**Palletizing robot for sacks**

**Who and why**
- Feed, cement and fertiliser plants stack sacks by hand, or on machines that only a specialist can mend. They want a four-axis palletizing robot with a sack gripper.
- They run it two shifts a day, and their own fitters pay for and make the repairs.

**Work**
- 185 kg on the tool face, gripper included, at up to 2.8 m from the base's upright axis, all round the base.
- Sacks up to 50 kg, 350 to 450 mm wide, 100 to 175 mm thick.
- Sacks wait on a roller conveyor: 62 mm pitch, 26 mm clear between rollers.
- Set down anywhere from 0.15 m to 2.0 m above the floor, at 2.0 to 2.6 m from the axis.
- 350 sacks an hour with a quarter turn between conveyor and pallet.

**Site**
- Dusty halls up to 35 °C; IP54.
- Three-phase 400 V, at some sites 380 to 575 V; about 3 kW on average. Air at 6 bar.
- Fixed base, controls included, within 1.4 × 1.4 m.
- At most 2.5 t complete; it arrives by forklift or crane.

**Safety and standards**
- ISO 10218-1. A sack stays held if power or air fails.
- Tool face ISO 9409-1-160-6-M10, since plants own other tools.

**Repair**
- Wearing parts come out on site with ordinary tools.
- A tool cable that fails must not mean rewiring the whole arm.

**Volume, cost and maker**
- 500 a year; build cost up to €40,000 with gripper and controls.
- The maker is a machine-building works. Nothing near 2 m long fits its milling machines; such a piece can only be bored and drilled in a jig.

**Design reasoning**

**1. Turn the brief into loads and places**

Two cases size the arm: 185 kg with the lower arm level, and a quick swing with a 50 kg sack. The tines will hang 790 mm under the wrist pivot, so the top of the stack sets the shoulder's height.

**2. Keep the heavy drives at the shoulder**

A gantry would straddle the pallets and break the 1.4 m base limit, so it is an arm. The elbow's motor could sit at the elbow, but motor and reducer weigh 37 + 57 kg and would add 94 × 9.81 × 1.22 = 1.1 kN m to J2. I put J3 on J2's line instead. It drives the forearm through a 575 mm crank and a link.

Four axes must keep the tool level. A fifth motor at the wrist costs money and payload. Two more parallelograms, joined by a V lever at the elbow, do it with two cast rods.

**3. Arm lengths and a riser**

The lower arm is 1,220 mm and the forearm 1,300. With 165° between them they span 2,498 mm. The shoulder's 390 offset and the wrist's 255 bring the reach to 3,143 mm.

The shoulder is 1,110 mm over the pedestal's foot. At 2.6 m out, with the forearm at its upper limit of 10° above level, the tines would then rise only to 1.56 m. A 700 mm welded riser lifts that to 2.26 m, and the lowest layer stays in reach.

**4. Bend the link round the drum**

At 165° a straight link would pass 163 mm from J2's axis, through a drum of 202 mm radius. The link bows away, which leaves about 30 mm.

**5. One motor for three axes**

J1, J2 and J3 share a 38 N m motor, so the operator stocks one spare.

| Axis | Needed | Rated |
|---|---|---|
| J2 | 5.4 kN m held (estimate) | 38 × 171 × 0.85 = 5.5 kN m |
| J3 | 3.2 kN m held (estimate) | 4.9 kN m, set by its reducer |
| J1 | inertia about 3,000 kg m² (estimate) | 3.1 kN m, so about 1 rad/s² |
| J4 | small: gripper and sack lie near the axis | 490 N m |

With a sack at 2.6 m, J1 can manage about 1.9 rad/s². A quarter turn takes 2 × √(1.57 / 1.9) = 1.8 s.

**6. Iron behind the elbow, aluminium beyond it**

Pedestal, turret, lower arm and crank are ductile iron. Forearm, link, lever, rods and wrist housing are A356. A forearm of about 52 kg would weigh some 138 kg in iron and take J2 past its rating. Stress is low: with payload and wrist it is about 6 MPa at the forearm's window 0.8 m from the wrist. A threefold peak at the window's edge, 18 MPa, stays well under the 60 or so that A356-T6 bears in fatigue; the drawing must name T6.

At 500 a year patterns pay for themselves. Welded boxes would need jigs, long welds and stress relief on every piece, against the cost limit.

**7. A forearm that is never milled flat**

It is 2.0 m long, so nothing may bear on a milled flat. Elbow shaft, wrist pins and tail pin stop in conical seats, which the jig's bars cut in one holding with the bores.

**8. Pivots that fitters can open**

- Elbow, wrist and link run on pairs of tapered roller bearings, set by shims. Rod ends have sealed double-row units.
- The link's pins go in by hand, so no press bears on the rollers.
- Two dog-point screws lock the elbow shaft. With these, the lever and the caps off, a draw bolt pulls it out to the left.
- Seal lips face outward, keep dust out and let spent grease go.

**9. A stop for a full turn**

A fixed stop would take its own width out of J1's 360°. A dog on the turret therefore swings a pawl against one of two posts, 3° past each end. The S355 pawl bends and is then renewed: 15 kN m through 37° takes up 9.7 kJ, against ½ × 3,000 × 2.44² = about 9 kJ. The post sees some 370 kN as the pawl starts to yield, which is why the pedestal is ductile and not grey iron.

**10. Lift from below, press from above**

Suction leaks on dusty woven sacks, and side jaws deform them. Nine 20 mm tines at 62 mm pitch pass between the rollers with 3 mm each side. They reach 330 mm past a fixed bow. When the fork draws back 340 mm, the bow holds the sack and the tips end 10 mm behind its face.

A plate presses from above. The gap under its pad runs from 89 to 189 mm, so the plate reaches full stroke only when there is no sack, and a switch reports that.

Two 32 mm cylinders press with 965 N. In the swing a 50 kg sack needs up to 50 × √(4.9² + 7.8²) = 460 N sideways. The two faces carry 965 + 1,455 N, so friction of 0.19 is enough.

Without current or air, the valves centre and piloted non-return valves lock plate and fork.

**11. Cables through the middle**

The trunk rises through J1's 108 mm bore. From stay to mast 1,080 mm of it shares the twist. Three pairs of plugs and a hose coupling in the forearm part the arm's harness from the wrist's, so a cable worn at the wrist is changed without touching the arm's. J4's two turns are taken up in a coil inside the gripper's adapter.

**12. Controls inside the pedestal**

The cabinet slides in between the rear legs, and only its last 115 mm, door handle included, stand out behind the riser's foot. An autotransformer accepts 380 to 575 V. Amplifier fins stand outside the back wall, and a heat exchanger in the door keeps hall dust out. The encoder cells sit outside, so they are changed with the power on. Two stop channels each drop a contactor, a safe-torque-off input and a dump valve.

**Making**

- Large castings: sand-cast with cores, 1.5 to 2° draft and 4 mm stock on milled faces. Windows hold the cores.
- Turret and lower arm: bearing or cheek seats on one line, bored in one holding.
- Riser: S235 plate, welded; its eight seats are milled afterwards, in one plane.
- Pins and elbow shaft: 42CrMo4, turned and ground. Caps, rings and cable tubes: C45, turned.
- Brackets and cabinet: laser-cut and bent sheet.
- Gripper: 6061-T6 plate and bar; tines and bow bent from 304 rod.
- Bought: motors, reducers, bearings, seals, cylinders, valves, amplifier and computer.

**Assembly**

1. Anchor the riser and bolt on the pedestal. Fit cable tube and stop.
2. Join turret and J1 reducer on the bench, then lower them on.
3. Slide in the controller.
4. Hang lower arm and crank between the cheeks. Reducers, plates and motors go in from outside.
5. Fit forearm, link, wrist, then front rod, lever and rear rod.
6. Pin J4 at zero, where its brake then holds it, since the adapter covers the gauge's hole. Fit the adapter, lay the harnesses, then fit hood and gripper.
7. Hang the cabinet door, grease, and pin the other axes at zero.

**Check against the brief**

| Target | Verdict |
|---|---|
| 2.8 m reach, all round | Met: 3.14 m, ±180° |
| 185 kg | Not shown: J2 has only about 2% in hand, on an estimate. Its moment must be worked out from weighed parts, and the arm lightened or J2's drive strengthened if it falls short; then to be tested |
| Sack sizes | Thickness met: 89 to 189 mm gap. Width to be tested: a 450 mm sack overhangs the tips by 120 mm; if it droops, tines and stroke must grow |
| Tines between the rollers | To be tested; 3 mm each side leaves little for bending and welding errors, so the fork needs a tolerance and a welding jig |
| 50 kg held in the swing | To be tested on slippery sacks; the pull when the brakes stop J1 after a power failure is still to be worked out |
| 0.15 to 2.0 m at 2.0 to 2.6 m | Met: 2.26 m at the far edge; at 0.15 m J2 stands at 70 to 81° (limit 100°) and J3 at −81 to −55° (limit −126°) |
| 350 an hour | To be tested; I expect about 9 s a sack, or 400 |
| Two shifts a day | Not shown; the life of reducers, bearings and moving cables must be calculated for the sack cycle |
| Base 1.4 × 1.4 m | Met: 1.21 × 1.09 m over door handle and foot |
| 2.5 t, arrives by forklift or crane | About 2,035 kg by estimate; to be weighed. Four M24 threads in the pedestal take eyebolts; for a forklift, pockets or a skid must be added |
| 380 to 575 V | Met by the transformer |
| 3 kW, IP54, 35 °C | To be tested |
| ISO 9409-1 face | Met: six M10 on 160, bore 100, 200 mm across. The gripper's adapter needs only 184, but that would leave the standard's rim 16 mm short |
| ISO 10218-1, sack held on failure | Missed at J1's stop, which is too weak. Stop channels and locking valves are drawn; the channels' performance level and the strength of J2's and J3's stops need calculating, then all is to be tested |
| Repair on site | Provided for; to be tried by fitters. From cabinet to forearm the tool cable shares the arm's braid and sleeve; a way to change it alone must be drawn |
| €40,000 | Not costed; shared motors, castings and levelling rods serve it, but every piece must be priced before release |

**J1's stop is too weak**

The change below is not in the model yet: it still has the weak J1 stop.

- The J1 stop has under a tenth in hand, on an estimated inertia and with the drive already cut, and an arm that breaks past it could hit someone. Before release the pawl must be made thicker, and dog, posts, sockets and J1's bearings and screws fit for its higher load, all worked out from a measured inertia with the motor still driving.

Weak spots I accept:
- J1's reducer, not its motor, limits the swing.
- The rods are overhung on their pins.
- The passive pivots have no grease outlet but their seals.

design.py (build123d, millimetres) builds the pieces and their assembly, and ends with product, the parts list, where each made piece names the folder of its shop programs. Its other words: bodies: what moves as one, the first standing still; joins: how the copies of a body hold; joints: a tree, each at 0 in the pose drawn; stops: copies that meet at the end of a range; loops: pins that close a linkage; couples: gears, screws, belts and cables; followers: pushed along until they touch; order: each copy with the way it comes from, and how far; show: about six seconds of the product at work; stands: false if it is held, hung or bolted down; mounted: what a wall, door or bench holds; pushed: stays until it is moved on; carries: the load of its use; yearly: how many are made in a year; spec: the ratings, loads, sizes and flows of such a product; drives: what moves each axis; tools: tool points with their payload; harnesses: wires and cables with their ends, holds and runs, cut to length. Part 1 of 5:

FILE: design.py
"""Four-axis palletizing robot, 185 kg, on its pedestal and a riser, with a sliding-fork gripper for sacks."""
import math
from collections import defaultdict, namedtuple
from functools import cache

from build123d import *


# ---------------------------------------------------------------- axes
# Each link is drawn round the axis that carries it, but the turret round the shoulder: x forward, y to the robot's left, z up.
RISER_H = 700
SHOULDER_X, SHOULDER_H = 390, 1110
LOWER_ARM, FOREARM = 1220, 1300
J4_X, FLANGE_Z = 255, -160
ORIGIN, ELBOW, WRIST = (0, 0), (0, LOWER_ARM), (FOREARM, 0)
TAIL = (-575, 15)  # pin of the crank, and of the forearm's tail
REAR_PIN, FRONT_PIN = (-492, 255), (492, 272)  # arms of the two levelling parallelograms
J1, J2, J3, J4 = 85, 28, -83, 5
RANGES = {"J1": (-180, 180), "J2": (-44, 100), "J3": (-126, 10), "J4": (-360, 360)}

# ---------------------------------------------------------------- shop sizes
DRAFT = 1.5
STOCK, SKIM = 4, 2  # on cast faces that are milled; that are spot-faced
SLIP, TIGHT = 0.04, 0.04  # taken off a pilot; added to a pressed shaft
PITCH = {3: 0.5, 4: 0.7, 5: 0.8, 6: 1, 8: 1.25, 10: 1.5, 12: 1.75, 16: 2, 20: 2.5, 24: 3}
CLEAR = {3: 3.4, 4: 4.5, 5: 5.5, 6: 6.6, 8: 9, 10: 11, 12: 13.5, 16: 17.5, 20: 22}
SINK = {CLEAR[d]: round(2.24 * d, 2) for d in (5, 8)}  # ISO 10642
BACKLASH = 0.1
POINT = 118  # of the jig's drills and bars
DRILLED = 20  # up to this size, a turned piece's hole is left as drilled
SEAT = 0.04  # added to a shaft under a bearing, ground to n6
BIG_SLIP = 0.12  # taken off the large pilots
SHIM = 0.5  # picked on assembly, from 0.3 to 0.8, to set a pair of bearings
P7 = 0.04  # taken off the seat of an outer ring
WASHER = {12: (13, 24, 2.5), 16: (17, 30, 3), 20: (21, 37, 3)}  # ISO 7089, hardened to 300 HV
HEAD = {3: 5.5, 4: 7, 5: 8.5, 6: 10, 8: 13, 10: 16, 12: 18, 16: 24, 20: 30}  # ISO 4762
SOCKET = {3: 2.5, 4: 3, 5: 4, 6: 5, 8: 6, 10: 8, 12: 10, 16: 14, 20: 17}

# ---------------------------------------------------------------- bought drives and bearings
Motor = namedtuple("Motor", "side length pilot circle screw flange shaft reach key")
BIG_MOTOR = Motor(174, 222, 114.3, 200, 12, 18, 35, 70, (10, 8))
WRIST_MOTOR = Motor(130, 145, 110, 145, 8, 12, 24, 55, (8, 7))
# Shoulder reducers: catalogue outlines and masses, with ratio and bolt circles to order. The carrier stands on the cheek plate, and the case turns the link.
Reducer = namedtuple("Reducer", "d length pilot flange case_circle hub carrier_circle screw module")
J2_REDUCER = Reducer(395, 170, 345, (80, 115), 370, 305, 270, 16, 2.5)
J3_REDUCER = Reducer(325, 137, 280, (55, 85), 302, 240, 206, 12, 2)
INPUT_TEETH, SPUR_TEETH, RING_PINS = 17, 56, 52  # 171:1
# Hollow reducers, each behind a spur stage.
Hollow = namedtuple("Hollow", "d height case_h pilot case_circle hub carrier_circle bore sleeve gear_z screw ratio module pinion wheel face")
J1_REDUCER = Hollow(440, 85, 80, 370, 408, 320, 240, 130, 180, 120, 8, 35.61, 2.5, 24, 112, 25)  # 166:1
J4_REDUCER = Hollow(222, 58, 54, 182, 202, 156, 126, 64, 100, 95, 6, 32.54, 2, 38, 87, 18)  # 74.5:1
Bearing = namedtuple("Bearing", "bore d width")
ELBOW_BEARING, LEVER_BEARING, PIN_BEARING = Bearing(90, 140, 32), Bearing(80, 110, 20), Bearing(50, 80, 20)  # 32018, 32916, 32010
ROD_BEARING, ROD_RELIEF = Bearing(30, 62, 48), 54
ELBOW_SEAL, LEVER_SEAL, PIN_SEAL = Bearing(100, 140, 13), Bearing(90, 110, 8), Bearing(60, 80, 8)
J1_SEAL, J4_SEAL = Bearing(120, 150, 12), Bearing(58, 80, 8)

# ---------------------------------------------------------------- machined faces, as y across the arm or z
J2_CHEEK, J3_CHEEK = (-260, -150), (180, 260)
Cheek = namedtuple("Cheek", "d bore circle zero")  # zero: the angle of the gauge pin's hole
J2_PLATE, J3_PLATE = Cheek(490, 410, 452, 60), Cheek(395, 330, 362, 180)
CARRIER_Y, MOTOR_Y = 255, 288
DRUM_Y, CRANK_Y = (-140, 60), (70, 170)
ELBOW_EARS, ELBOW_HUB = (-180, -75, 115, 200), (-70, 110)
WRIST_EARS, WRIST_HUB = (-145, -55, 95, 185), (-50, 90)
LINK_EARS, LINK_EYE = (-25, 22, 108, 150), (26, 104)
LEVER_Y, HORN_Y = (222, 284), (98, 160)  # the turret's post lies in the lever's plane
LEVER_HUB = (213, 293)
ROD_EYE, ROD_GAP = 46, 8
TURRET_Z, NECK_Z, J1_MOTOR_Z = -395, -290, -220
WRIST_Z = (-82, 10)
PEDESTAL_H = 605
J1_SEAT_Z = SHOULDER_H + TURRET_Z - J1_REDUCER.height
J1_MOTOR_ANGLE, J4_MOTOR_ANGLE = 240, 270


# ================================================================ places and outlines
def polar(r, angle, about=(0, 0)):
    return about[0] + r * math.cos(math.radians(angle)), about[1] + r * math.sin(math.radians(angle))


def ring(d, count, start=0):
    return [polar(d / 2, start + 360 * k / count) for k in range(count)]


def grid(xs, ys):
    return [(x, y) for x in xs for y in ys]


def side(at, y, way):
    """The face at y round a pivot, looking left (1) or right (-1)."""
    return Plane((at[0], y, at[1]), (1, 0, 0), (0, way, 0))


def level(at, z, way=1):
    """The face at z, looking up (1) or down (-1)."""
    return Plane((at[0], at[1], z), (1, 0, 0), (0, 0, way))


def radial(at, y, r, angle):
    """The face that looks outward at r from a pivot; angles run from ahead to up."""
    return Plane(Pos(at[0], y, at[1]) * Rot(0, 90 - angle, 0) * Pos(0, 0, r))


def joined(arcs, close=True):
    """A wire of arcs (start, middle, end) or corners (one point), with straights between them."""
    edges = []
    for k, arc in enumerate(arcs):
        if len(arc) == 3:
            edges.append(Edge.make_three_point_arc(*arc))
        following = arcs[(k + 1) % len(arcs)][0]
        if (close or k + 1 < len(arcs)) and (following - arc[-1]).length > 1e-6:
            edges.append(Edge.make_line(arc[-1], following))
    return Wire(edges)


def path(corners, close=False):
    """A line through corners (x, y) or (x, y, radius)."""
    arcs = []
    for k, corner in enumerate(corners):
        here = Vector(corner[:2])
        if len(corner) < 3 or not corner[2]:
            arcs.append([here])
            continue
        a, b = ((Vector(corners[n % len(corners)][:2]) - here).normalized() for n in (k - 1, k + 1))
        half, r = math.acos(a.dot(b)) / 2, corner[2]
        arcs.append([here + a * (r / math.tan(half)), here + (a + b).normalized() * (r / math.sin(half) - r), here + b * (r / math.tan(half))])
    return joined(arcs, close)


def facing_up(wire):
    face = Face(wire)
    return face if face.normal_at().Z > 0 else -face


def outline(corners):
    return facing_up(path(corners, close=True))


def rounded(x0, x1, y0, y1, r):
    return [(x0, y0, r), (x1, y0, r), (x1, y1, r), (x0, y1, r)]


def oblong(x0, x1, y0, y1, r=0):
    return outline(rounded(x0, x1, y0, y1, r))


def belt(circles):
    """The outline that wraps circles (x, y, r) anticlockwise; a negative radius is a hollow."""
    leave = []
    for (x0, y0, r0), (x1, y1, r1) in zip(circles, circles[1:] + circles[:1]):
        leave.append(math.degrees(math.atan2(y1 - y0, x1 - x0) - math.acos((r0 - r1) / math.hypot(x1 - x0, y1 - y0))))
    arcs = []
    for k, (x, y, r) in enumerate(circles):
        turn = (leave[k] - leave[k - 1]) % 360 - (360 if r < 0 else 0)
        arcs.append([Vector(polar(r, leave[k - 1] + turn * f, (x, y))) for f in (0, 0.5, 1)])
    return facing_up(joined(arcs))


# ================================================================ forms
def prism(face, plane, start, end):
    """An outline on a plane, from start to end along its normal."""
    with BuildPart() as form:
        extrude(plane.offset(start) * face, end - start, dir=plane.z_dir)
    return form.part


def turned(profile):
    """A profile (radius, z) revolved about z."""
    with BuildPart() as form:
        revolve(Plane.XZ * outline(profile), Axis.Z)
    return form.part


def drafted(face, plane, height, edge=0):
    """An outline raised from a plane with draft, and rounded at the top."""
    with BuildPart() as form:
        extrude(face, height, taper=DRAFT)
        if edge:
            fillet(form.faces().sort_by(Axis.Z)[-1].edges(), edge)
    return plane.location * form.part


def slab(face, y0, y1, parting, edge, plane=Plane.XZ):
    """A side outline (x, z) cast from y0 to y1, drafted both ways from the parting."""
    plane = plane.offset(-parting)
    halves = [drafted(face, plane, parting - y0, edge)] if y0 < parting else []
    halves += [drafted(face, plane, y1 - parting, edge).mirror(plane)] if y1 > parting else []
    if len(halves) == 1:
        return halves[0]
    return Solid(Shell([f for half in halves for f in half.faces() if abs(plane.to_local_coords(f.center()).Z) > 1e-4]))


def boss(at, d, y0, y1, parting, edge=4):
    """A round boss on a pivot, widest where it is nearest the parting."""
    widest = min(max(parting, y0), y1)
    ends = [(d / 2 - abs(y - widest) * math.tan(math.radians(DRAFT)), y, edge) for y in (y0, y1)]
    ridge = [(d / 2, widest)] if y0 < widest < y1 else []
    return side(at, 0, 1).location * Rot(0, 0, 100) * turned([(0, y0), ends[0], *ridge, ends[1], (0, y1)])


def station(along, s):
    return Plane.XY.offset(s) if along == "z" else Plane((s, 0, 0), (0, 0, 1), (-1, 0, 0))


def beam_section(row, along, parting):
    """The ten straights and corners of a drafted box section, each as its control points."""
    s, low, high, y0, y1, r = row
    a, b = (abs(y - parting) * math.tan(math.radians(DRAFT + 0.5)) for y in (y0, y1))
    curves = []
    for half in ([(low, parting), (low + a, y0), (high - a, y0), (high, parting)], [(high, parting), (high - b, y1), (low + b, y1), (low, parting)]):
        half = [station(along, s).from_local_coords(p) for p in half]
        last = half[0]
        for before, corner, after in zip(half, half[1:], half[2:]):
            u, v = ((p - corner).normalized() * r for p in (before, after))
            curves += [[last, corner + u], [corner + u, corner + u * 0.45, corner + v * 0.45, corner + v]]
            last = corner + v
        curves.append([last, half[-1]])
    return curves


def beam(rows, along, parting):
    """A box section lofted along "x" or "z" through rows (station, low, high, y0, y1, corner), smoothly and without overshoot."""
    rates = [[(v - u) / (b[0] - a[0]) for u, v in zip(a, b)] for a, b in zip(rows, rows[1:])]
    slopes = [rates[0], *([2 * p * q / (p + q) if p * q > 0 else 0 for p, q in zip(a, b)] for a, b in zip(rates, rates[1:])), rates[-1]]
    faces = [Face(Wire([Edge.make_bezier(*c) for c in beam_section(row, along, parting)])) for row in (rows[0], rows[-1])]
    for a, b, p, q in zip(rows, rows[1:], slopes, slopes[1:]):
        third = (b[0] - a[0]) / 3
        guides = (a, [u + third * v for u, v in zip(a, p)], [u - third * v for u, v in zip(b, q)], b)
        faces += [Face.make_bezier_surface(list(net)) for net in zip(*(beam_section(row, along, parting) for row in guides))]
    return Solid(Shell(faces))


def hollow_of(rows, along, wall, corner=(10, 10)):
    """The core of such a beam: flat between the rows, with its corners taken off."""
    rims, (c, d) = [], corner
    for s, low, high, y0, y1, r in rows:
        low, high, y0, y1 = low + wall + 3, high - wall - 3, y0 + wall, y1 - wall
        rim = [(low + c, y0), (high - c, y0), (high, y0 + d), (high, y1 - d), (high - c, y1), (low + c, y1), (low, y1 - d), (low, y0 + d)]
        rims.append([station(along, s).from_local_coords(p) for p in rim])
    flats = [[a[k - 1], a[k], b[k], b[k - 1]] for a, b in zip(rims, rims[1:]) for k in range(8)]
    return Solid(Shell([Face(Wire.make_polygon(p)) for p in (rims[0][::-1], *flats, rims[-1])])).clean()


def oval(at, length, width):
    """A slot along x."""
    reach = (length - width) / 2
    return belt([(at[0] - reach, at[1], width / 2), (at[0] + reach, at[1], width / 2)])


# ================================================================ machined features: each stands on a face that looks at the tool
class Facing(namedtuple("Facing", "plane d inner stock", defaults=(0, STOCK))):
    """A round face, cleared to its diameter."""

    def cutters(self):
        return [Solid.make_cylinder(self.d / 2, self.stock + 1, self.plane)]


class Spots(namedtuple("Spots", "holes d stock", defaults=(SKIM,))):
    """A spot face for a washer round each of these holes."""

    def cutters(self):
        return [at * Solid.make_cylinder(self.d / 2, self.stock + 1) for at in self.holes.places()]


class Bore(namedtuple("Bore", "plane d depth cored lead fit above", defaults=(0, 1, "H7", 0))):
    """A seat with a lead-in chamfer, opened from a cored hole. above: how high the metal beside it stands."""

    def cutters(self):
        r = self.d / 2
        mouth = [(r, -self.lead), (r + self.lead, 0)] if self.lead else [(r, 0)]
        return [self.plane.location * turned([(0, -self.depth), (r, -self.depth), *mouth, (0, 0)])]


class Dish(namedtuple("Dish", "plane d sunk", defaults=(0,))):
    """A conical seat with a drill point's angle, d across at its rim. sunk: how far the rim lies under the face."""

    def depth(self, d=0):
        return (self.d - d) / 2 / math.tan(math.radians(POINT / 2))

    def cutters(self):
        return [self.plane.location * turned([(0, -self.depth() - self.sunk), (self.d / 2, -self.sunk), (self.d / 2, STOCK), (0, STOCK)])]


class Rebate(namedtuple("Rebate", "plane d outer depth")):
    """A ring that is cut away to leave a pilot of diameter d."""

    def cutters(self):
        r = self.d / 2
        return [self.plane.location * turned([(r, -self.depth), (self.outer / 2, -self.depth), (self.outer / 2, 0), (r - 1, 0), (r, -1)])]


class Holes(namedtuple("Holes", "plane points d depth kind sunk above fine", defaults=("drill", None, 0, None))):
    """Drilled, "sink" (countersunk), "ream", "tap" (blind) or "tap through" holes. sunk: diameter and depth of a counterbore; above: the metal over the face; fine: a fine pitch."""

    def pitch(self):
        return self.fine or PITCH[self.d]

    def tap_drill(self):
        return round(self.d - self.pitch() + 0.001, 1)

    def places(self, lift=0):
        return [self.plane.location * Pos(x, y, lift) for x, y in self.points]

    def cutters(self):
        steps = [(self.sunk[0] / 2, self.sunk[1])] if self.sunk else []
        steps.append((self.d / 2, self.depth))
        if self.kind == "tap":
            steps.append((self.tap_drill() / 2, self.depth + 3 * self.pitch()))
        profile = [(0, self.above)]
        for r, depth in steps:
            profile += [(r, profile[-1][1]), (r, -depth)]
        if self.kind == "sink":
            profile[1:2] = [(SINK[self.d] / 2, 0), (self.d / 2, (self.d - SINK[self.d]) / 2)]
        hole = turned([*profile, (0, profile[-1][1])])
        return [at * hole for at in self.places()]


class Slot(namedtuple("Slot", "plane length width depth")):
    """A slot with round ends, along the plane's x."""

    def cutters(self):
        return [prism(oval(ORIGIN, self.length, self.width), self.plane, -self.depth, 1)]


def machine(features):
    """Cuts the features into the part that is being built: faces, then bores, then holes."""
    for kind in (Facing, Spots, Rebate, Bore, Dish, Slot, Holes):
        cutters = [c for f in features if isinstance(f, kind) for c in f.cutters()]
        if cutters:
            add(cutters, mode=Mode.SUBTRACT)


# ================================================================ turned, toothed and bent forms
class Round(namedtuple("Round", "start outside inside chamfer bore_chamfer cone", defaults=((), 0.8, 0, (None, 0)))):
    """A turned piece along z from start. outside and inside: steps (diameter, up to z); an inside diameter of 0 is solid. bore_chamfer adds to the inner ones.
    cone: the number of an outside step that rises from the one before as a cone, and the z at which it is full."""

    def line(self, inner=False):
        """The corners (radius, z) of the outside or the inside, each edge chamfered."""
        steps = (self.inside or [(0, self.outside[-1][1])]) if inner else self.outside
        sign, c, points, z0 = -1 if inner else 1, self.chamfer + inner * self.bore_chamfer, [], self.start
        for k, (d, z1) in enumerate(steps):
            first, last = ((d > DRILLED or not inner) and (n not in range(len(steps)) or sign * (d - steps[n][0]) > 2 * c) for n in (k - 1, k + 1))
            if k == self.cone[0] and not inner:
                first, z0 = False, self.cone[1]
            points += [(d / 2 - sign * c, z0), (d / 2, z0 + c)] if first else [(d / 2, z0)]
            points += [(d / 2, z1 - c), (d / 2 - sign * c, z1)] if last else [(d / 2, z1)]
            z0 = z1
        return points

    def solid(self):
        return turned(self.line() + self.line(True)[::-1])


def round_piece(sizes, features=(), groove=None):
    with BuildPart() as piece:
        add(sizes.solid())
        if groove:
            add(groove, mode=Mode.SUBTRACT)
        machine(features)
    return piece.part


def flat_piece(face, thickness, features=()):
    with BuildPart() as piece:
        extrude(face, thickness, dir=(0, 0, 1))
        machine(features)
    return piece.part


def pierced(face, *openings):
    return Face(face.outer_wire(), [o.outer_wire() for o in openings])


def discs(points, d):
    return [Face(Wire.make_circle(d / 2, level(at, 0))) for at in points]


def tube(bore, d, z0, z1):
    return turned([(bore / 2, z0), (d / 2, z0), (d / 2, z1), (bore / 2, z1)])


def block(x0, x1, y0, y1, z0, z1, r=0):
    return prism(oblong(x0, x1, y0, y1, r), Plane.XY, z0, z1)


def teeth(module, count):
    """The outline of a spur gear, pressure angle 20, with a tooth on x."""
    pitch, angle = module * count / 2, math.radians(20)
    base, root, tip = pitch * math.cos(angle), pitch - 1.25 * module, pitch + module
    involute = lambda r: math.tan(math.acos(min(base / r, 1))) - math.acos(min(base / r, 1))
    half = lambda r: math.degrees((math.pi * module / 2 - BACKLASH) / (2 * pitch) + involute(pitch) - involute(r))
    low = max(base, root + 0.05)
    flank, arcs = (low, (low + tip) / 2, tip), []
    for k in range(count):
        turn = 360 * k / count
        arcs += [[Vector(polar(root, turn - half(low)))], [Vector(polar(r, turn - half(r))) for r in flank],
                 [Vector(polar(r, turn + half(r))) for r in flank[::-1]], [Vector(polar(root, turn + half(low)))]][base < root:4 - (base < root)]
    return facing_up(joined(arcs))


def bent(corners, t):
    """The section of a sheet of thickness t that lies to the left of these corners; inside radius t."""
    points = [Vector(c) for c in corners]
    lefts = [Vector(0, 0, 1).cross((b - a).normalized()) for a, b in zip(points, points[1:])]
    near, far = [], []
    for p, a, b in zip(points, [lefts[0], *lefts], [*lefts, lefts[-1]]):
        turn, q = a.cross(b).Z, p + (a + b) * (t / (1 + a.dot(b)))
        radii = (0, 0) if abs(turn) < 1e-9 else (2 * t, t) if turn > 0 else (t, 2 * t)
        near.append((p.X, p.Y, radii[0]))
        far.append((q.X, q.Y, radii[1]))
    return outline(near + far[::-1])


# ================================================================ seats that several castings share
def retainer_taps(plane):
    return Holes(plane, ring(92, 4, 45), 5, 12, "tap")


def cup_seat(plane, bearing, depth, cored):
    return Bore(plane, bearing.d - P7, depth, cored, fit="P7")


def rod_seat(at, ys, way):
    """For the bearing unit of a levelling rod, which goes in from the rod's side. A relief keeps the shoulder off the inner ring."""
    face = side(at, ys[way > 0], way)
    return [Facing(face, 128, 50), cup_seat(face, ROD_BEARING, ROD_BEARING.width, 40), Bore(face, ROD_RELIEF, ROD_BEARING.width + 2, 32, 0),
            Bore(face, 42, ys[1] - ys[0] + 0.5, 32, 0), retainer_taps(face)]


def rod_boss(at, y0, y1, parting):
    return boss(at, 126, y0, y1 + STOCK, parting, 8)


def cored(at, d, y0, y1):
    return Solid.make_cylinder(d / 2, y1 - y0, side(at, y0, 1))


def rod_seat_core(at, ys, way):
    mouth = ys[way > 0]
    return cored(at, 32, ys[0] - 24, ys[1] + 24) + cored(at, 55, *sorted((mouth + 30 * way, mouth - 45 * way)))


def motor_taps(plane, motor):
    return Holes(plane, ring(motor.circle, 4, 45), motor.screw, 2 * motor.screw, "tap")


def zero_hole(plane, depth):
    """A gauge pin through two of these holds an axis at zero while its encoder is set"""
    return Holes(plane, [ORIGIN], ZERO_PIN, depth, "ream")


def eyebolt_tap(plane):
    """For an eyebolt DIN 580 M12 (340 kg), by which a casting hangs while it is fitted"""
    return Holes(plane, [ORIGIN], 12, 21, "tap", above=1)


def buffer_seat(r, angle, way):
    """For buffers that meet a radial face at this angle round the shoulder; they look toward rising (1) or falling (-1) angles."""
    out = Rot(0, -angle, 0)
    return Plane(out * Pos(r, 0, 0) * Rot(0, 90 - 90 * way, 0)).offset(-BUFFER_H)


def stop_lug(stop, turn, way, root):
    """The outline of a lug on a hub of radius root, which meets that buffer when its link has turned so far forward."""
    tip, face = stop[0] + BUFFER_D / 2, stop[1] + turn
    return outline([(*polar(r, face + way * angle), 8) for r, angle in ((root - 20, 0), (tip, 0), (tip, 8), (root, 26))[::way]])


def grease_holes(planes, wall):
    """For nipples, and for the outlet plug of a gear room."""
    return [Holes(plane, [ORIGIN], 6, wall, "tap through") for plane in planes]


def motor_centre(unit, angle, about):
    return polar(unit.module * (unit.pinion + unit.wheel) / 2, angle, about)


LINK_PIN_TAPS = Holes(side(TAIL, LINK_EARS[3], 1), ring(92, 10), 8, 18, "tap")
LINK_FORK = [Bore(LINK_PIN_TAPS.plane, PIN_SEAL.bore, LINK_EARS[3] - LINK_EARS[2], 52), Bore(side(TAIL, LINK_EARS[0], -1), PIN_SEAL.bore, LINK_EARS[1] - LINK_EARS[0], 52)]
LINK_FLANGE = 114
BUFFER_D, BUFFER_H = 50, 22
OVERRUN = 1  # degrees from the end of J2 or J3 to its buffer
ZERO_PIN, J1_ZERO = 10, polar(238, 135)
J2_ZERO, J3_ZERO = (polar(cheek.circle / 2, cheek.zero) for cheek in (J2_PLATE, J3_PLATE))
PRINT = 50  # how far a core stands out into the mould


def link_fork_core(reach):
    """The gap in which the bowed link swings, with the pin's hole."""
    gap = prism(outline(reach), Plane.XZ, -LINK_EARS[2], -LINK_EARS[1])
    return gap + cored(TAIL, LINK_FORK[1].cored, LINK_EARS[0] - 24, LINK_EARS[3] + 24)


# ================================================================ pedestal: origin under J1, on the riser
SOLE_Z, SOLE, SKIRT_Z = 7, 28, 520
FEET = [*grid((270, 380), (-436, 436)), *grid((-125, -456), (-436, 436))]
FOOT_HOLES = Holes(level(ORIGIN, SOLE - SKIM), FEET, 24, SOLE - SKIM, above=SKIM)
J1_SEAT = level(ORIGIN, J1_SEAT_Z)
DECK_Z = 580  # underside of the deck
J1_CARRIER_HOLES = Holes(level(ORIGIN, DECK_Z + SKIM, -1), ring(J1_REDUCER.carrier_circle, 12, 15), 18.5, J1_SEAT_Z - DECK_Z - SKIM, above=SKIM)
J1_TUBE_TAPS = Holes(J1_SEAT.offset(-14), ring(150, 4, 45), 6, 12, "tap")
CABINET_FEET = grid((-215, -440), (-250, 250))
CABINET_TAPS = Holes(level(ORIGIN, SOLE), CABINET_FEET, 10, SOLE, "tap through")
PEDESTAL_EARTH = Holes(Plane((-115, -285, SOLE), (0, 1, 0), (0, 0, 1)), [ORIGIN], 5, 11, "tap")
# J1's stop: the turret's dog swings a pawl against one of two posts, 3 degrees past each end of the range
# In an overrun the pawl bends round the post, and is then renewed: 15 kN m through 37 degrees take up 9.7 kJ, against 8.9 kJ at full load, reach and speed.
# It yields at 225 kN on the dog and 370 kN on the post; the pins that bear these are solid, and stand in deep sockets.
PAWL_AT, PAWL_REACH, PAWL_W, PAWL_T, PAWL_SWING, PAWL_POST = (-440, 0), 187, 50, 60, 28, 85
DOG_R, DOG_D, DOG_SPIGOT, DOG_SUNK, DOG_CORE = 290, 64, 60, 70, 52
STOP_POSTS = [polar((PAWL_W + DOG_D) / 2, way * (PAWL_SWING + 90), polar(PAWL_POST, way * PAWL_SWING, PAWL_AT)) for way in (-1, 1)]
STOP_SOCKETS = [Bore(level(at, J1_SEAT_Z), DOG_SPIGOT, DOG_SUNK + 1, DOG_CORE - 4) for at in (PAWL_AT, *STOP_POSTS)]
# Four eyebolts DIN 580 M24, of 1290 kg each on slanting slings, lift the whole robot.
EYE_PAD_Z = 620
EYE_TAPS = Holes(level(ORIGIN, EYE_PAD_Z), [*grid((325,), (-228, 228)), *grid((-250,), (-358, 358))], 24, 50, "tap through")
PEDESTAL_SPOTS = [Spots(FOOT_HOLES, 38), Spots(J1_CARRIER_HOLES, 31)]
PEDESTAL_CUTS = [*(Facing(level(at, 0, -1), 68) for at in FEET), Facing(J1_SEAT, 336, 100), Bore(J1_SEAT, 176, 14, 110), J1_CARRIER_HOLES, J1_TUBE_TAPS, FOOT_HOLES, CABINET_TAPS, PEDESTAL_EARTH,
                 Facing(level((-405, 0), J1_SEAT_Z), 336), *STOP_SOCKETS, *(Facing(level(at, EYE_PAD_Z), 64) for at in EYE_TAPS.points), EYE_TAPS,
                 Facing(level(J1_ZERO, J1_SEAT_Z), 38), zero_hole(level(J1_ZERO, J1_SEAT_Z), 20)]
FRONT_LEG = [(10, 205, 432, -470, 470, 30), (45, 215, 428, -425, 425, 30), (110, 228, 421, -368, 368, 34), (220, 238, 411, -318, 318, 38),
             (380, 232, 396, -288, 288, 38), (590, 205, 378, -272, 272, 38)]
REAR_LEG = [(10, -425, -165, 315, 462, 30), (150, -420, -172, 315, 446, 34), (380, -405, -175, 315, 428, 34), (590, -385, -165, 305, 410, 34)]
FLARE_RIBS = (264, 384)
FLARE_CORE = 410  # at its floor the front leg's hollow follows the flare, which keeps the wall even
FRONT_CORE_CORNER = (25, 90)  # the hollow narrows toward the flanks, as the leg does with its draft and its round corners


def pedestal_legs():
    rear = beam(REAR_LEG, "z", 370)
    return [beam(FRONT_LEG, "z", 0), rear, rear.mirror(Plane.XZ)]


def flare_ribs():
    """Along both edges of each flank of the front leg."""
    half = [(50, 414, 4), (70, 414, 10), (116, 375, 30), (165, 349, 30), (222, 327, 30), (345, 284, 6)]
    rib = outline([*half, *((z, -y, r) for z, y, r in half[::-1])])
    return [prism(rib, Plane.ZY, -x - 12, -x + 12) for x in FLARE_RIBS]


def pedestal_cores():
    """The hollow of each leg, held through its windows."""
    windows = outline([(-150, 322, 75), (150, 322, 75), (135, 510, 75), (-135, 510, 75)]), oblong(-145, 145, 55, 243, 80)
    ovals = [oval((z, -290), length, width) for z, length, width in ((375, 100, 70), (120, 150, 100))]
    front = hollow_of([(34, *FRONT_LEG[2][1:3], -FLARE_CORE, FLARE_CORE, 0), *FRONT_LEG[2:-1], (570, *FRONT_LEG[-1][1:])], "z", 16, FRONT_CORE_CORNER)
    front += [prism(w, Plane.YZ, 170, 480) for w in windows]
    rear = hollow_of([(34, *REAR_LEG[1][1:]), *REAR_LEG[1:-1], (570, *REAR_LEG[-1][1:])], "z", 16) + [prism(o, Plane.ZX, 370, 510) for o in ovals]
    return [front, rear, rear.mirror(Plane.XZ)]


def deck_pocket():
    """The room under the deck, with the cable tube's hole; the bosses of the stop's sockets hang into it."""
    half = [(195, 266, 30), (40, 266, 60), (-10, 288, 60), (-366, 288, 30), (-366, 203, 30), (-486, 99, 34)]
    pocket = drafted(outline([*half, *((x, -y, r) for x, y, r in half[::-1])]), level(ORIGIN, 515), DECK_Z - 515, 15)
    pocket -= [drafted(face, level(ORIGIN, DECK_Z + 1, -1), 38, 6) for face in discs([PAWL_AT, *STOP_POSTS], 110)]
    corner = prism(outline([(-200, 304, 8), (-30, 304, 5), (-150, 368, 12), (-200, 368, 8)]), Plane.XY, 510, DECK_Z)
    return [pocket + drafted(discs([ORIGIN], 112)[0], level(ORIGIN, 560), 100), corner, corner.mirror(Plane.XZ)]


def stop_pockets():
    """The three sockets as cast, and a pocket ahead of them."""
    faces = [*discs([PAWL_AT, *STOP_POSTS], DOG_CORE), outline([(-378, -26, 12), (-332, -46, 12), (-332, 46, 12), (-378, 26, 12)])]
    return [drafted(face, level(ORIGIN, J1_SEAT_Z + STOCK, -1), STOCK + DOG_SUNK + 3, 3) for face in faces]


def sole_pockets():
    return [drafted(oblong(225, 410, y - 54, y + 54, 20), level(ORIGIN, -10), 32) for y in (-344, 344)]


@cache
def pedestal_casting():
    deck = [(385, 292, 45), (60, 292, 200), (-160, 416, 60), (-392, 416, 50), (-392, 215, 40), (-525, 100, 60)]
    sole = [(440, 472, 30), (195, 472, 30), (195, 330, 50), (-90, 330, 50), (-90, 472, 30), (-490, 472, 30)]
    with BuildPart() as casting:
        add(drafted(outline([*sole, *((x, -y, r) for x, y, r in sole[::-1])]), level(ORIGIN, SOLE_Z), SOLE - SOLE_Z, 5))
        add([drafted(foot, level(ORIGIN, SOLE_Z + 2, -1), SOLE_Z + 2 + STOCK) for foot in discs(FEET, 64)])
        add(prism(oblong(-170, 180, -250, 250, 60), Plane.XY, -10, 40), mode=Mode.SUBTRACT)
        add(pedestal_legs())
        add(flare_ribs())
        add(drafted(outline([*deck, *((x, -y, r) for x, y, r in deck[::-1])]), level(ORIGIN, SKIRT_Z), PEDESTAL_H - SKIRT_Z, 18))
        add(turned([(0, 590), (212, 590), (211, J1_SEAT_Z - 1, 3), (165, J1_SEAT_Z - 1), (164, J1_SEAT_Z + STOCK), (0, J1_SEAT_Z + STOCK)]))
        add([drafted(oblong(x - 35, x + 35, way * y - 25, way * y + 25, 10), level(ORIGIN, z), 611 - z, 5) for x, y, z in ((-5, 322, 557), (315, 288, 526)) for way in (-1, 1)])  # lugs on the deck's edge
        add([drafted(pad, level(ORIGIN, 600), EYE_PAD_Z + STOCK - 600) for pad in discs(EYE_TAPS.points, 60)])
        add([drafted(pad, level(ORIGIN, 600), J1_SEAT_Z + STOCK - 600) for pad in (belt([(*PAWL_AT, 62), *((*at, 72) for at in STOP_POSTS)]), *discs([J1_ZERO], 36))])
        for hollow in (sole_pockets(), stop_pockets(), *deck_pocket(), *pedestal_cores(), [Solid.make_cylinder(22, 60, level(at, SOLE)) for at in FEET[:4]]):
            add(hollow, mode=Mode.SUBTRACT)
    return casting.part


def make_pedestal():
    with BuildPart() as pedestal:
        add(pedestal_casting())
        machine(PEDESTAL_CUTS + PEDESTAL_SPOTS)
    return pedestal.part


DOG_H = PAWL_T + 0.5
STOP_PIN = Round(-DOG_SUNK, [(DOG_SPIGOT + 1.5 * TIGHT, 0), (DOG_D, DOG_H)])  # dog, pivot and posts
STOP_PIN_TAP = Holes(level(ORIGIN, DOG_H), [ORIGIN], 20, 30, "tap")  # for a puller, and for the pawl's washer
PAWL_BORE, PAWL_WASHER = Bore(level(ORIGIN, PAWL_T), DOG_D + 0.2, PAWL_T), (22, 72, 6)


@cache
def make_stop_pin():
    return round_piece(STOP_PIN, [STOP_PIN_TAP])


def pawl_blank():
    a, neck = PAWL_W / 2, 20
    return flat_piece(belt([(0, 0, 56), (64, -a - neck, -neck), (PAWL_REACH, 0, a), (64, a + neck, -neck)]), PAWL_T)


def make_stop_pawl():
    with BuildPart() as pawl:
        add(pawl_blank())
        machine([PAWL_BORE])
    return pawl.part


# ================================================================ turret: origin on the shoulder axis
J1_AT = (-SHOULDER_X, 0)
J1_MOTOR_AT = motor_centre(J1_REDUCER, J1_MOTOR_ANGLE, J1_AT)
TURRET_FOOT, TURRET_NECK = level(J1_AT, TURRET_Z, -1), level(J1_AT, NECK_Z)
J1_MOTOR_SEAT = Plane(level(J1_MOTOR_AT, J1_MOTOR_Z).location * Rot(0, 0, J1_MOTOR_ANGLE))  # a flat side to the axis, which leaves the seal's seat open
# An even ring of 24 screws. The four under the motor go in from below
J1_RING, FLANGE_GRIP = ring(J1_REDUCER.case_circle, 24, 7.5), 27
UNDER_MOTOR = [p for p in J1_RING if math.dist(p, motor_centre(J1_REDUCER, J1_MOTOR_ANGLE, ORIGIN)) < BIG_MOTOR.circle / 2]
J1_CASE_HOLES = Holes(level(J1_AT, TURRET_Z + FLANGE_GRIP), [p for p in J1_RING if p not in UNDER_MOTOR], CLEAR[12], FLANGE_GRIP)
J1_FOOT_TAPS = Holes(TURRET_FOOT, [(x, -y) for x, y in UNDER_MOTOR], 12, 20, "tap")
# The reducer's pilot centres the turret, and one dowel clocks it. The dowel stands in a radial slot, so its distance from the pilot is free
J1_DOWEL = Holes(TURRET_FOOT, ring(J1_REDUCER.case_circle, 1), 12, 13, "ream")
J1_DOWEL_SLOT = Slot(Plane(J1_DOWEL.places()[0]), J1_DOWEL.d + 4, J1_DOWEL.d + SLIP, J1_DOWEL.depth)
DOG_SOCKET = Bore(level(polar(DOG_R, 0, J1_AT), TURRET_Z, -1), DOG_SPIGOT, DOG_SUNK + 1, DOG_CORE)
CHEEK_PAD_R, WALL_TOP = 254, 180
TURRET_EYES = [eyebolt_tap(radial(ORIGIN, sum(J2_CHEEK) / 2, CHEEK_PAD_R, 90)), eyebolt_tap(level((-250, 255), WALL_TOP)),
               Holes(level(J1_AT, TURRET_Z + FLANGE_GRIP + SKIM), [(-234, 0)], 12, FLANGE_GRIP + SKIM, "tap through")]
J2_CHEEK_TAPS = Holes(side(ORIGIN, J2_CHEEK[0], -1), ring(J2_PLATE.circle, 12, 15), 12, 28, "tap")
J3_CHEEK_TAPS = Holes(side(ORIGIN, J3_CHEEK[1], 1), ring(J3_PLATE.circle, 12, 15), 12, 28, "tap")
LEDGE_Z = 157  # the lower arm's stop face, which meets the nose's buffers just past the end of J2
NOSE = Plane(Rot(0, RANGES["J2"][1] + OVERRUN, 0) * Pos(232, -25, LEDGE_Z - BUFFER_H))
NOSE_TAPS = Holes(NOSE, [(10, -42), (10, 42)], 10, 18, "tap")
# Lugs on the drum and the crank meet buffers in the trough at the other three ends of J2 and J3
RIB_STOP, FLOOR_STOP = (240, 232), (210, 272)  # radius and angle
RIB_TAPS, FLOOR_TAP = Holes(buffer_seat(*RIB_STOP, -1), [(0, -85), (0, 118)], 10, 18, "tap"), Holes(buffer_seat(*FLOOR_STOP, 1), [(0, 118)], 10, 18, "tap")
GUIDE_TAPS = Holes(side(ORIGIN, LEVER_Y[1], 1), [(-432, 60), (-470, 280), (-270, 280)], 8, 16, "tap")
DOME_Z, DOME_T = -300, 22
MAST_TAPS = Holes(level(ORIGIN, DOME_Z), [(-288, -20), (-288, -70)], 8, 12, "tap")
CLIP_TAP = Holes(side((-190, -240), -252, -1), [ORIGIN], 6, 12, "tap")
J1_GREASE = grease_holes([level(polar(120, angle, J1_AT), DOME_Z) for angle in (90, 165)], DOME_T)
TRUNK_CLIP_TAP = Holes(level((-277, 70), DOME_Z), [ORIGIN], 6, 14, "tap")
WALL_HOLE = (-297, -215)  # where the harness passes the window
CHEEK_SEATS = [Facing(J2_CHEEK_TAPS.plane, J2_PLATE.d + 10, J2_PLATE.bore - 8), Bore(J2_CHEEK_TAPS.plane, J2_PLATE.bore, 12, J2_PLATE.bore - 8),
               Facing(J3_CHEEK_TAPS.plane, J3_PLATE.d + 8, J3_PLATE.bore - 8, 26), Bore(J3_CHEEK_TAPS.plane, J3_PLATE.bore, 20, J3_PLATE.bore - 8)]
TURRET_CUTS = [
    Facing(TURRET_FOOT, 510, 300), Bore(TURRET_FOOT, J1_REDUCER.pilot, 10, 304), *CHEEK_SEATS,
    *rod_seat(REAR_PIN, LEVER_Y, 1), Facing(DOG_SOCKET.plane, 120),
    Bore(TURRET_NECK, J1_SEAL.d, J1_SEAL.width, 136, above=J1_MOTOR_Z - NECK_Z), Facing(J1_MOTOR_SEAT, 240, 106), Bore(J1_MOTOR_SEAT, BIG_MOTOR.pilot, 10, 106),
    Spots(J1_CASE_HOLES, 26, 24), motor_taps(J1_MOTOR_SEAT, BIG_MOTOR), J1_CASE_HOLES, J1_FOOT_TAPS, J1_DOWEL_SLOT, DOG_SOCKET, *TURRET_EYES, J2_CHEEK_TAPS, J3_CHEEK_TAPS,
    NOSE_TAPS, RIB_TAPS, FLOOR_TAP, GUIDE_TAPS, MAST_TAPS, CLIP_TAP, TRUNK_CLIP_TAP, *J1_GREASE, zero_hole(level((J1_AT[0] + J1_ZERO[0], J1_ZERO[1]), TURRET_Z, -1), 30),
    zero_hole(side(J2_ZERO, J2_CHEEK[0], -1), J2_CHEEK[1] - J2_CHEEK[0]), zero_hole(side(J3_ZERO, J3_CHEEK[1], 1), J3_CHEEK[1] - J3_CHEEK[0])]
POST_Y = sum(LEVER_Y) / 2


def turret_window():
    window = outline([(-405, -243, 30), (-208, -243, 30), (-208, 10, 50), (-285, 65, 60), (-405, 20, 50)])
    return prism(window, Plane.XZ, -LEVER_Y[1] - 30, -170)


def turret_cores():
    """The two cheeks' bores, the rod's seat, the dog's socket, and the gear room with the pinion's pocket."""
    room = Pos(*J1_AT) * turned([(0, -440), (152, -440), (152, DOME_Z - DOME_T, 10), (68, DOME_Z - DOME_T), (68, -270), (0, -270)])
    pocket = Pos(*J1_MOTOR_AT) * turned([(0, -366), (40, -366, 6), (40, J1_MOTOR_Z - 24), (53, J1_MOTOR_Z - 12), (53, -195), (0, -195)])
    return [cored(ORIGIN, J2_PLATE.bore - 8, -300, -140), cored(ORIGIN, J3_PLATE.bore - 8, 170, 310) + cored(ORIGIN, J3_PLATE.bore + 6, 170, J3_CHEEK[1] - 16),
            rod_seat_core(REAR_PIN, LEVER_Y, 1), DOG_SOCKET.plane.location * tube(0, DOG_CORE, -DOG_SUNK - 3, 45), room + pocket]


@cache
def turret_casting():
    hull = belt([(-350, -316, 75), (-225, -316, 75), (45, -165, 105), (112, -20, 80), (-150, -70, 80)])
    trough = outline([(-600, -364, 46), (-212, -364, 100), (300, -135, 46), (300, 200, 46), (-600, 200, 46)])
    wall = outline([(-528, -388, 24), (-250, -388, 60), (-30, -250, 60), (-30, WALL_TOP, 20), (-385, WALL_TOP, 50), (-450, 316, 50), (-568, 310, 45), (-505, -20, 400)])
    recesses = [outline([(-215, 150, 14), (-345, 150, 14), (-235, 70, 14)]), outline([(-426, 172, 14), (-518, 172, 14), (-478, -10, 14)]), oblong(-470, -240, -368, -330, 14)]
    # Each cheek stands on a buttress of its own width, and a rib ties the two together over the reducer's rim
    buttresses = [block(-240, 400, -300, J2_CHEEK[1] - 4, -400, 300, 30), block(-195, 400, J3_CHEEK[0] + 4, 300, -400, 300, 30)]
    pockets = [slab(outline([(-208, -335, 20), (20, -240, 10), (20, -100, 10), (-208, -100, 10)]), -218, -140, -140, 9),
               slab(outline([(-163, -310, 16), (90, -205, 10), (90, -80, 10), (-163, -80, 10)]), 170, 228, 170, 9)]
    crest = [RIB_TAPS.plane.from_local_coords((x, 0)) for x in (31, -31)]
    rib = outline([(-162, -355), (-128, -340), (-120, -245, 30), (-85, -199, 8), *((p.X, p.Z, 5) for p in crest)])
    foot, flange_top = TURRET_Z - STOCK, TURRET_Z + FLANGE_GRIP + SKIM
    with BuildPart() as casting:
        add(slab(hull, -252, 262, 0, 60))
        add(slab(trough, -224, 230, 0, 34) - buttresses, mode=Mode.SUBTRACT)
        add(prism(oblong(-90, 140, -129, 209, 12), NOSE, -12, 200), mode=Mode.SUBTRACT)
        add(slab(wall, LEVER_Y[0] + 5, LEVER_Y[1], POST_Y, 14) - [slab(recess, LEVER_Y[1] - 12, 290, 290, 8) for recess in recesses])
        add([slab(oblong(-470, -365, z - 13, z + 13, 8), LEVER_Y[0], LEVER_Y[0] + 13, LEVER_Y[0], 4) for z in (102, 144)], mode=Mode.SUBTRACT)  # grooves in the post's inner face
        add([turret_window(), *pockets], mode=Mode.SUBTRACT)
        add([rod_boss(REAR_PIN, *LEVER_Y, POST_Y), boss(ORIGIN, J2_PLATE.d + 8, J2_CHEEK[0] - STOCK, J2_CHEEK[1], 0, 8)])
        add(boss(ORIGIN, J3_PLATE.d + 7, J3_CHEEK[0], J3_CHEEK[1] + STOCK, 0, 8))
        add(slab(oblong(-22, 22, 225, CHEEK_PAD_R + 1, 5), J2_CHEEK[0] + 20, J2_CHEEK[1] - 17, J2_CHEEK[1] - 17, 3))
        add(prism(rib, Plane.XZ, -232, 222) & slab(hull, -252, 262, 0, 60))
        add(prism(oblong(-28, 50, 86, 195, 8), FLOOR_TAP.plane, -34, 0))
        # flange, gear dome, the dog's boss and the J1 motor's column
        add(Pos(*J1_AT) * turned([(0, foot), (252, foot), (251, flange_top, 6), (178, flange_top, 8), (175, DOME_Z, 25), (88, DOME_Z, 4), (86, NECK_Z), (0, NECK_Z)]))
        add(Pos(polar(DOG_R, 0, J1_AT)) * turned([(0, foot), (54, foot), (57, -308, 8), (0, -308)]))
        add(Pos(*J1_MOTOR_AT) * turned([(0, -380), (70, -380), (70, -275, 20), (84, -250), (0, -250)]))
        add(drafted(oblong(-87, 87, -87, 87, 16), -J1_MOTOR_SEAT.offset(STOCK), 42, 6))
        add(drafted(oblong(-18, 48, -88, 88, 16), NOSE.offset(-48), 48, 6))
        add(turret_cores(), mode=Mode.SUBTRACT)
    return casting.part


def make_turret():
    with BuildPart() as turret:
        add(turret_casting())
        machine(TURRET_CUTS)
    return turret.part


# ================================================================ lower arm: origin on the shoulder axis, elbow on z
LOWER_PARTING, LOWER_WALL = -12, 13
LOWER_ROWS = [(60, -80, 172, -128, 54, 22), (200, -66, 186, -128, 60, 24), (320, -54, 182, -120, 84, 26), (470, -46, 178, -115, 92, 26),
              (660, -44, 178, -115, 92, 26), (780, -50, 180, -124, 112, 26), (880, -60, 180, -148, 162, 26), (960, -70, 172, -166, 188, 26),
              (1050, -80, 150, -170, 192, 24), (1140, -88, 118, -170, 192, 20), (1220, -92, 92, -170, 192, 16)]
LOWER_WINDOWS = (332, 552, 772)
FORK_FLOOR, FORK_R = 1025, 22
FORK_BEVEL = Plane(Pos(-55, 0, FORK_FLOOR) * Rot(0, -60, 0) * Plane.YZ.location)  # the floor's rear edge falls away, so the forearm's tail lands on the buffers
J2_CASE_TAPS = Holes(side(ORIGIN, DRUM_Y[0], -1), ring(J2_REDUCER.case_circle, 18), 12, 24, "tap")
FRONT_BUFFER_TAPS = Holes(Plane((172, 10, 930), (0, 1, 0), (1, 0, 0)), [(-47, 0), (47, 0)], 10, 16, "tap")
REAR_BUFFER_TAPS = Holes(Plane((-60, 30, 930), (0, 1, 0), (-1, 0, 0)), [(-47, 0), (47, 0)], 10, 16, "tap")
ELBOW_CAP_TAPS = [Holes(side(ELBOW, ELBOW_EARS[k], way), ring(157, 6), 6, 14, "tap") for k, way in ((0, -1), (3, 1))]
J2_GREASE = grease_holes([Plane(Rot(0, angle, 0) * Pos(0, 20, 201.2)) for angle in (-65, -150)], 33)
ELBOW_SEAT = 61  # spigot, bearing, grease gap and seal
ELBOW_GREASE = grease_holes([radial(ELBOW, y, 97, 90) for y in (ELBOW_EARS[0] + 44, ELBOW_EARS[3] - 44)], 28)
LOWER_ARM_EYES = [eyebolt_tap(Plane((x, LOWER_PARTING, 872), (0, 1, 0), (way, 0, 0))) for x, way in ((180, 1), (-59, -1))]
ELBOW_SEATS = [cup_seat(taps.plane, ELBOW_BEARING, ELBOW_SEAT, ELBOW_BEARING.d - 8) for taps in ELBOW_CAP_TAPS]
ELBOW_PASSAGE = Bore(ELBOW_CAP_TAPS[1].plane, 136, ELBOW_EARS[3] - ELBOW_EARS[2] + 0.5, ELBOW_BEARING.d - 8, 0, "H11")  # for the shaft's collar
LOWER_ARM_CUTS = [
    Facing(J2_CASE_TAPS.plane, 440, 330), Bore(J2_CASE_TAPS.plane, J2_REDUCER.pilot, 33, J2_REDUCER.pilot - 8), J2_CASE_TAPS,
    *(Facing(taps.plane, 200, 130) for taps in ELBOW_CAP_TAPS), *ELBOW_CAP_TAPS,
    *ELBOW_SEATS, ELBOW_PASSAGE, *LOWER_ARM_EYES, FRONT_BUFFER_TAPS, REAR_BUFFER_TAPS, *J2_GREASE, *ELBOW_GREASE,
    zero_hole(side(J2_ZERO, LOWER_ROWS[1][3] - 1, -1), LOWER_WALL + 2)]


@cache
def lower_arm_skin():
    ledge = outline([(120, LEDGE_Z, 12), (262, LEDGE_Z, 12), (240, 195, 30), (120, 260, 12)])
    lug = outline([(-20, 100, 14), (-20, 320, 14), (-158, 268, 14), (-118, 215, 40), (-150, 100, 14)])
    with BuildPart() as skin:
        add(beam(LOWER_ROWS, "z", LOWER_PARTING))
        add([boss(ORIGIN, 404, DRUM_Y[0] - STOCK, DRUM_Y[1] + 2, LOWER_PARTING, 12), boss(ELBOW, 200, ELBOW_EARS[0] - STOCK, ELBOW_EARS[3] + STOCK, LOWER_PARTING, 8)])
        add([slab(ledge, -112, 50, LOWER_PARTING, 8), slab(lug, -100, 10, LOWER_PARTING, 8), slab(stop_lug(RIB_STOP, RANGES["J2"][0] - OVERRUN, -1, 190), -116, 0, LOWER_PARTING, 4)])
    return skin.part

@cache
def lower_arm_cores():
    """The hollow of the beam, held through its windows; the fork's gap; the reducer's grease room; the buffers' seats."""
    between_ears = lambda floor, top, more: oblong(ELBOW_EARS[1] - more, ELBOW_EARS[2] + more, floor - more, top, FORK_R + more)
    gap = lambda more: prism(between_ears(FORK_FLOOR, 1380, more), Plane.YZ, -150, 220) + prism(between_ears(0, 80, more), FORK_BEVEL, -45, 45)
    with BuildPart() as hollow:
        add(hollow_of(LOWER_ROWS[:-1], "z", LOWER_WALL))
        add(prism(oblong(150, 262, -80, -10, 14), Plane.ZY, 0, 102))  # under the lug
        add([gap(LOWER_WALL), cored(ORIGIN, 400, -200, 200)], mode=Mode.SUBTRACT)
        add([cored(ELBOW, 190, -250, 250), *(at * turned([(0, -34), (18, -34, 6), (24, 0), (0, 0)]) for t in (FRONT_BUFFER_TAPS, REAR_BUFFER_TAPS, *LOWER_ARM_EYES) for at in t.places())], mode=Mode.SUBTRACT)
        add([prism(oval((z, LOWER_PARTING), 124, 78), Plane.ZY, -180 - PRINT, 55 + PRINT) for z in LOWER_WINDOWS])
    room = side(ORIGIN, 0, 1).location * turned([(0, -200), (J2_REDUCER.pilot / 2 - 4, -200), (J2_REDUCER.pilot / 2 - 4, 44, 20), (0, 44)])
    return [hollow.part, gap(0) + cored(ELBOW, ELBOW_BEARING.d - 8, ELBOW_EARS[0] - 30, ELBOW_EARS[3] + 30), room,
            *(at * tube(0, BUFFER_D + 2, 0, PRINT) for taps in (FRONT_BUFFER_TAPS, REAR_BUFFER_TAPS) for at in taps.places())]


def make_lower_arm():
    with BuildPart() as arm:
        add(lower_arm_skin())
        add(lower_arm_cores(), mode=Mode.SUBTRACT)
        machine(LOWER_ARM_CUTS)
    return arm.part


# ================================================================ crank: origin on the shoulder axis
CRANK_PARTING = 128
CRANK_ROWS = [(-575, -42, 72, -21, 146, 14), (-480, -62, 52, -21, 146, 16), (-410, -80, 28, 5, 150, 18), (-330, -100, 10, 55, 156, 18),
              (-240, -120, 18, 74, 160, 18), (-160, -138, 52, 76, 162, 18), (-80, -146, 110, 76, 162, 18)]
J3_CASE_TAPS = Holes(side(ORIGIN, CRANK_Y[1], 1), ring(J3_REDUCER.case_circle, 18), 12, 24, "tap")
J3_GREASE = grease_holes([level((0, 110), way * 171.6, way) for way in (1, -1)], 36)
CRANK_CUTS = [Facing(J3_CASE_TAPS.plane, 350, 265), Bore(J3_CASE_TAPS.plane, J3_REDUCER.pilot, 30, J3_REDUCER.pilot - 8), J3_CASE_TAPS, *J3_GREASE,
              Facing(LINK_PIN_TAPS.plane, 134, 52), *LINK_FORK, LINK_PIN_TAPS,
              zero_hole(side(J3_ZERO, CRANK_ROWS[-1][4], 1), 18)]


@cache
def crank_skin():
    with BuildPart() as skin:
        add(beam(CRANK_ROWS, "x", CRANK_PARTING))
        add([boss(ORIGIN, 344, CRANK_Y[0], CRANK_Y[1] + STOCK, CRANK_PARTING, 10), boss(TAIL, 130, LINK_EARS[0], LINK_EARS[3] + STOCK, CRANK_PARTING, 6)])
        lugs = stop_lug(RIB_STOP, -RANGES["J3"][1] - OVERRUN, -1, 200), stop_lug(FLOOR_STOP, OVERRUN - RANGES["J3"][0], 1, 164)
        add([slab(lug, 90, 146, CRANK_PARTING, 4) for lug in lugs])
    return skin.part


@cache
def crank_cores():
    room = side(ORIGIN, 0, 1).location * turned([(0, 90), (J3_REDUCER.pilot / 2 - 4, 90, 15), (J3_REDUCER.pilot / 2 - 4, 220), (0, 220)])
    windows = [(-432, -50, 12), (-388, -62, 12), (-388, 0, 12), (-432, -10, 12)], [(-368, -68, 12), (-255, -94, 12), (-255, -12, 12), (-368, -12, 12)]
    hollow = hollow_of([(-450, -70, 2, -10, 146, 0), *CRANK_ROWS[2:]], "x", 15) - cored(ORIGIN, 330, 0, 200) + [slab(outline(w), -PRINT, 110, 110, 0) for w in windows]
    return [hollow, link_fork_core([(-690, -110), (-520, -110), (-500, -25, 40), (-400, 45, 40), (-400, 130), (-690, 130)]), room]


def make_crank():
    with BuildPart() as crank:
        add(crank_skin())
        add(crank_cores(), mode=Mode.SUBTRACT)
        machine(CRANK_CUTS)
    return crank.part


# ================================================================ forearm: origin on the elbow axis, wrist on x
FORE_PARTING, FORE_WALL, WRIST_STUB, ELBOW_BORE = 20, 14, 64, 104
WRIST_GRIP = 52  # how deep each wrist pin stands in its hub
FORE_ROWS = [(-575, -40, 74, -21, 146, 14), (-480, 4, 138, -24, 146, 16), (-400, 20, 186, -40, 134, 20), (-320, 28, 232, -58, 114, 22),
             (-240, 30, 265, -65, 105, 24), (-150, 10, 280, -65, 105, 24), (-50, -40, 287, -65, 105, 24), (50, -40, 289, -65, 105, 24),
             (130, 22, 289, -65, 105, 24), (200, 86, 287, -65, 105, 24), (290, 96, 276, -65, 105, 24), (440, 66, 237, -62, 102, 24),
             (775, -12, 146, -52, 92, 24), (1090, -78, 66, -44, 84, 22), (1200, -82, 54, -44, 84, 22), (1300, -62, 56, -44, 84, 20)]
FORE_WINDOWS = ((-270, 30, 255), (500, 40, 220), (775, -25, 145), (1050, -80, 75))  # x, underside, top
# The harness is tied to the floor of the hollow: through a window and a hole beside it, and through a pair of holes
FORE_TIES = [Plane((x, y, a[1] + (b[1] - a[1]) * (x - a[0]) / (b[0] - a[0]) + FORE_WALL + 3), (b[0] - a[0], 0, b[1] - a[1]), (a[1] - b[1], 0, b[0] - a[0]))
             for (x, y), a, b in zip(((FORE_WINDOWS[1][0], 58), (932, FORE_PARTING)), FORE_ROWS[11:], FORE_ROWS[12:])]
WINDOW_ANGLE = 60  # of the elbow shaft's cable window, over the forearm's line
ELBOW_FACE = Plane(Rot(0, -WINDOW_ANGLE, 0) * side(ORIGIN, ELBOW_HUB[1], 1).location)
# Two set screws in the hub's underside, opposite that window, lock the shaft; a key reaches them between the lower arm's ears
ELBOW_LOCK_YS, ELBOW_HUB_R = (ELBOW_HUB[0] + 18, ELBOW_HUB[1] - 18), 93.5
ELBOW_LOCK_TAPS = [Holes(radial(ORIGIN, y, ELBOW_HUB_R, WINDOW_ANGLE + 180), [ORIGIN], 12, ELBOW_HUB_R + 0.5 - ELBOW_BORE / 2, "tap through") for y in ELBOW_LOCK_YS]
# Two metres fit none of the shop's mills, so nothing bears on a flat face. Shaft and pins stop in conical seats, which the jig's bars cut in one
# holding with the bores
ELBOW_SINK, WRIST_SINK, TAIL_SEAT = STOCK + 4, STOCK + 2.5, Dish(LINK_PIN_TAPS.plane, LINK_FLANGE)
TAIL_PIN_TAPS = LINK_PIN_TAPS._replace(depth=28)
TAIL_PIN_SPOTS = [Dish(Plane(at), 10, 10) for at in TAIL_PIN_TAPS.places()]  # spotted while the face is still flat, so that no drill starts on the seat's slope
FOREARM_CUTS = [
    Bore(ELBOW_FACE, ELBOW_BORE, ELBOW_HUB[1] - ELBOW_HUB[0], ELBOW_BORE - 2 * STOCK, ELBOW_SINK), *ELBOW_LOCK_TAPS, *LINK_FORK, *TAIL_PIN_SPOTS, TAIL_SEAT, TAIL_PIN_TAPS,
    *(Bore(side(WRIST, y, way), WRIST_STUB, WRIST_GRIP + 6, WRIST_STUB - 2 * STOCK, WRIST_SINK) for y, way in zip(WRIST_HUB, (-1, 1))), Holes(side(ORIGIN, -68, -1), grid((-82, 86), (120, 254)), 8, 9, "tap"),
    *(Holes(-plane.offset(-26), grid((0,), ys), 6, 26) for plane, ys in zip(FORE_TIES, ((-14,), (-14, 14))))]


@cache
def forearm_skin():
    with BuildPart() as skin:
        add(beam(FORE_ROWS, "x", FORE_PARTING))
        add([boss(ORIGIN, 190, *ELBOW_HUB, FORE_PARTING, 2), boss(TAIL, 130, LINK_EARS[0], LINK_EARS[3], FORE_PARTING, 3), boss(WRIST, 140, *WRIST_HUB, FORE_PARTING, 3)])
        # pads for the user's equipment, and the face that meets the lower arm's rear buffers
        add(slab(oblong(-98, 102, 104, 268, 14), -68, -58, -58, 2))
        for x, z, fall, y0, y1 in ((30, 294, 0, -24, 76), (230, 290, 2, -12, 54), (660, 183, 5, -12, 54), (1128, 69, 2, -12, 54)):
            add(slab(outline([(x - 20, z - 18, 4), (x + 20, z - 18, 4), (x + 20, z - fall, 4), (x - 20, z + fall, 4)]), y0, y1, FORE_PARTING, 2))
        add(slab(outline([(-345, -1.5, 6), (-255, 21, 6), (-255, 42, 6), (-355, 42, 6)]), -38, 88, FORE_PARTING, 3))
    return skin.part


@cache
def forearm_cores():
    with BuildPart() as hollow:
        add(hollow_of([(-484, 58, *FORE_ROWS[1][2:]), *FORE_ROWS[2:-2], (1200, -62, *FORE_ROWS[-2][2:])], "x", FORE_WALL))
        add(cored(ORIGIN, 150, ELBOW_HUB[0] + 30, ELBOW_HUB[1] - 30))
        add([cored(ORIGIN, 160, y - 34, y + 34) for y in ELBOW_HUB], mode=Mode.SUBTRACT)  # hubs round the elbow shaft
        add(prism(oval((1290, FORE_PARTING), 260, 52), Plane.XY, -44, 110))  # the harness leaves between the wrist pins
        add([boss(WRIST, 110, y - WRIST_GRIP, y + WRIST_GRIP, y) for y in WRIST_HUB], mode=Mode.SUBTRACT)  # hubs round them
        add([cored(ORIGIN, ELBOW_BORE - 2 * STOCK, ELBOW_HUB[0] - 30, ELBOW_HUB[1] + 30), cored(WRIST, WRIST_STUB - 2 * STOCK, WRIST_HUB[0] - 30, WRIST_HUB[1] + 30)])
        add([prism(oval((x, FORE_PARTING), 100, 54), Plane.XY, low - PRINT, high + PRINT) for x, low, high in FORE_WINDOWS])
    fork = link_fork_core([(-690, -100), (-420, -100), (-420, 0, 30), (-505, 70, 40), (-540, 160), (-690, 160)])
    return [hollow.part, fork]


def make_forearm():
    with BuildPart() as arm:
        add(forearm_skin())
        add(forearm_cores(), mode=Mode.SUBTRACT)
        machine(FOREARM_CUTS)
    return arm.part


# ================================================================ bowed link: origin on the crank's pin
LINK_PARTING, LINK_T = sum(LINK_EYE) / 2, 60
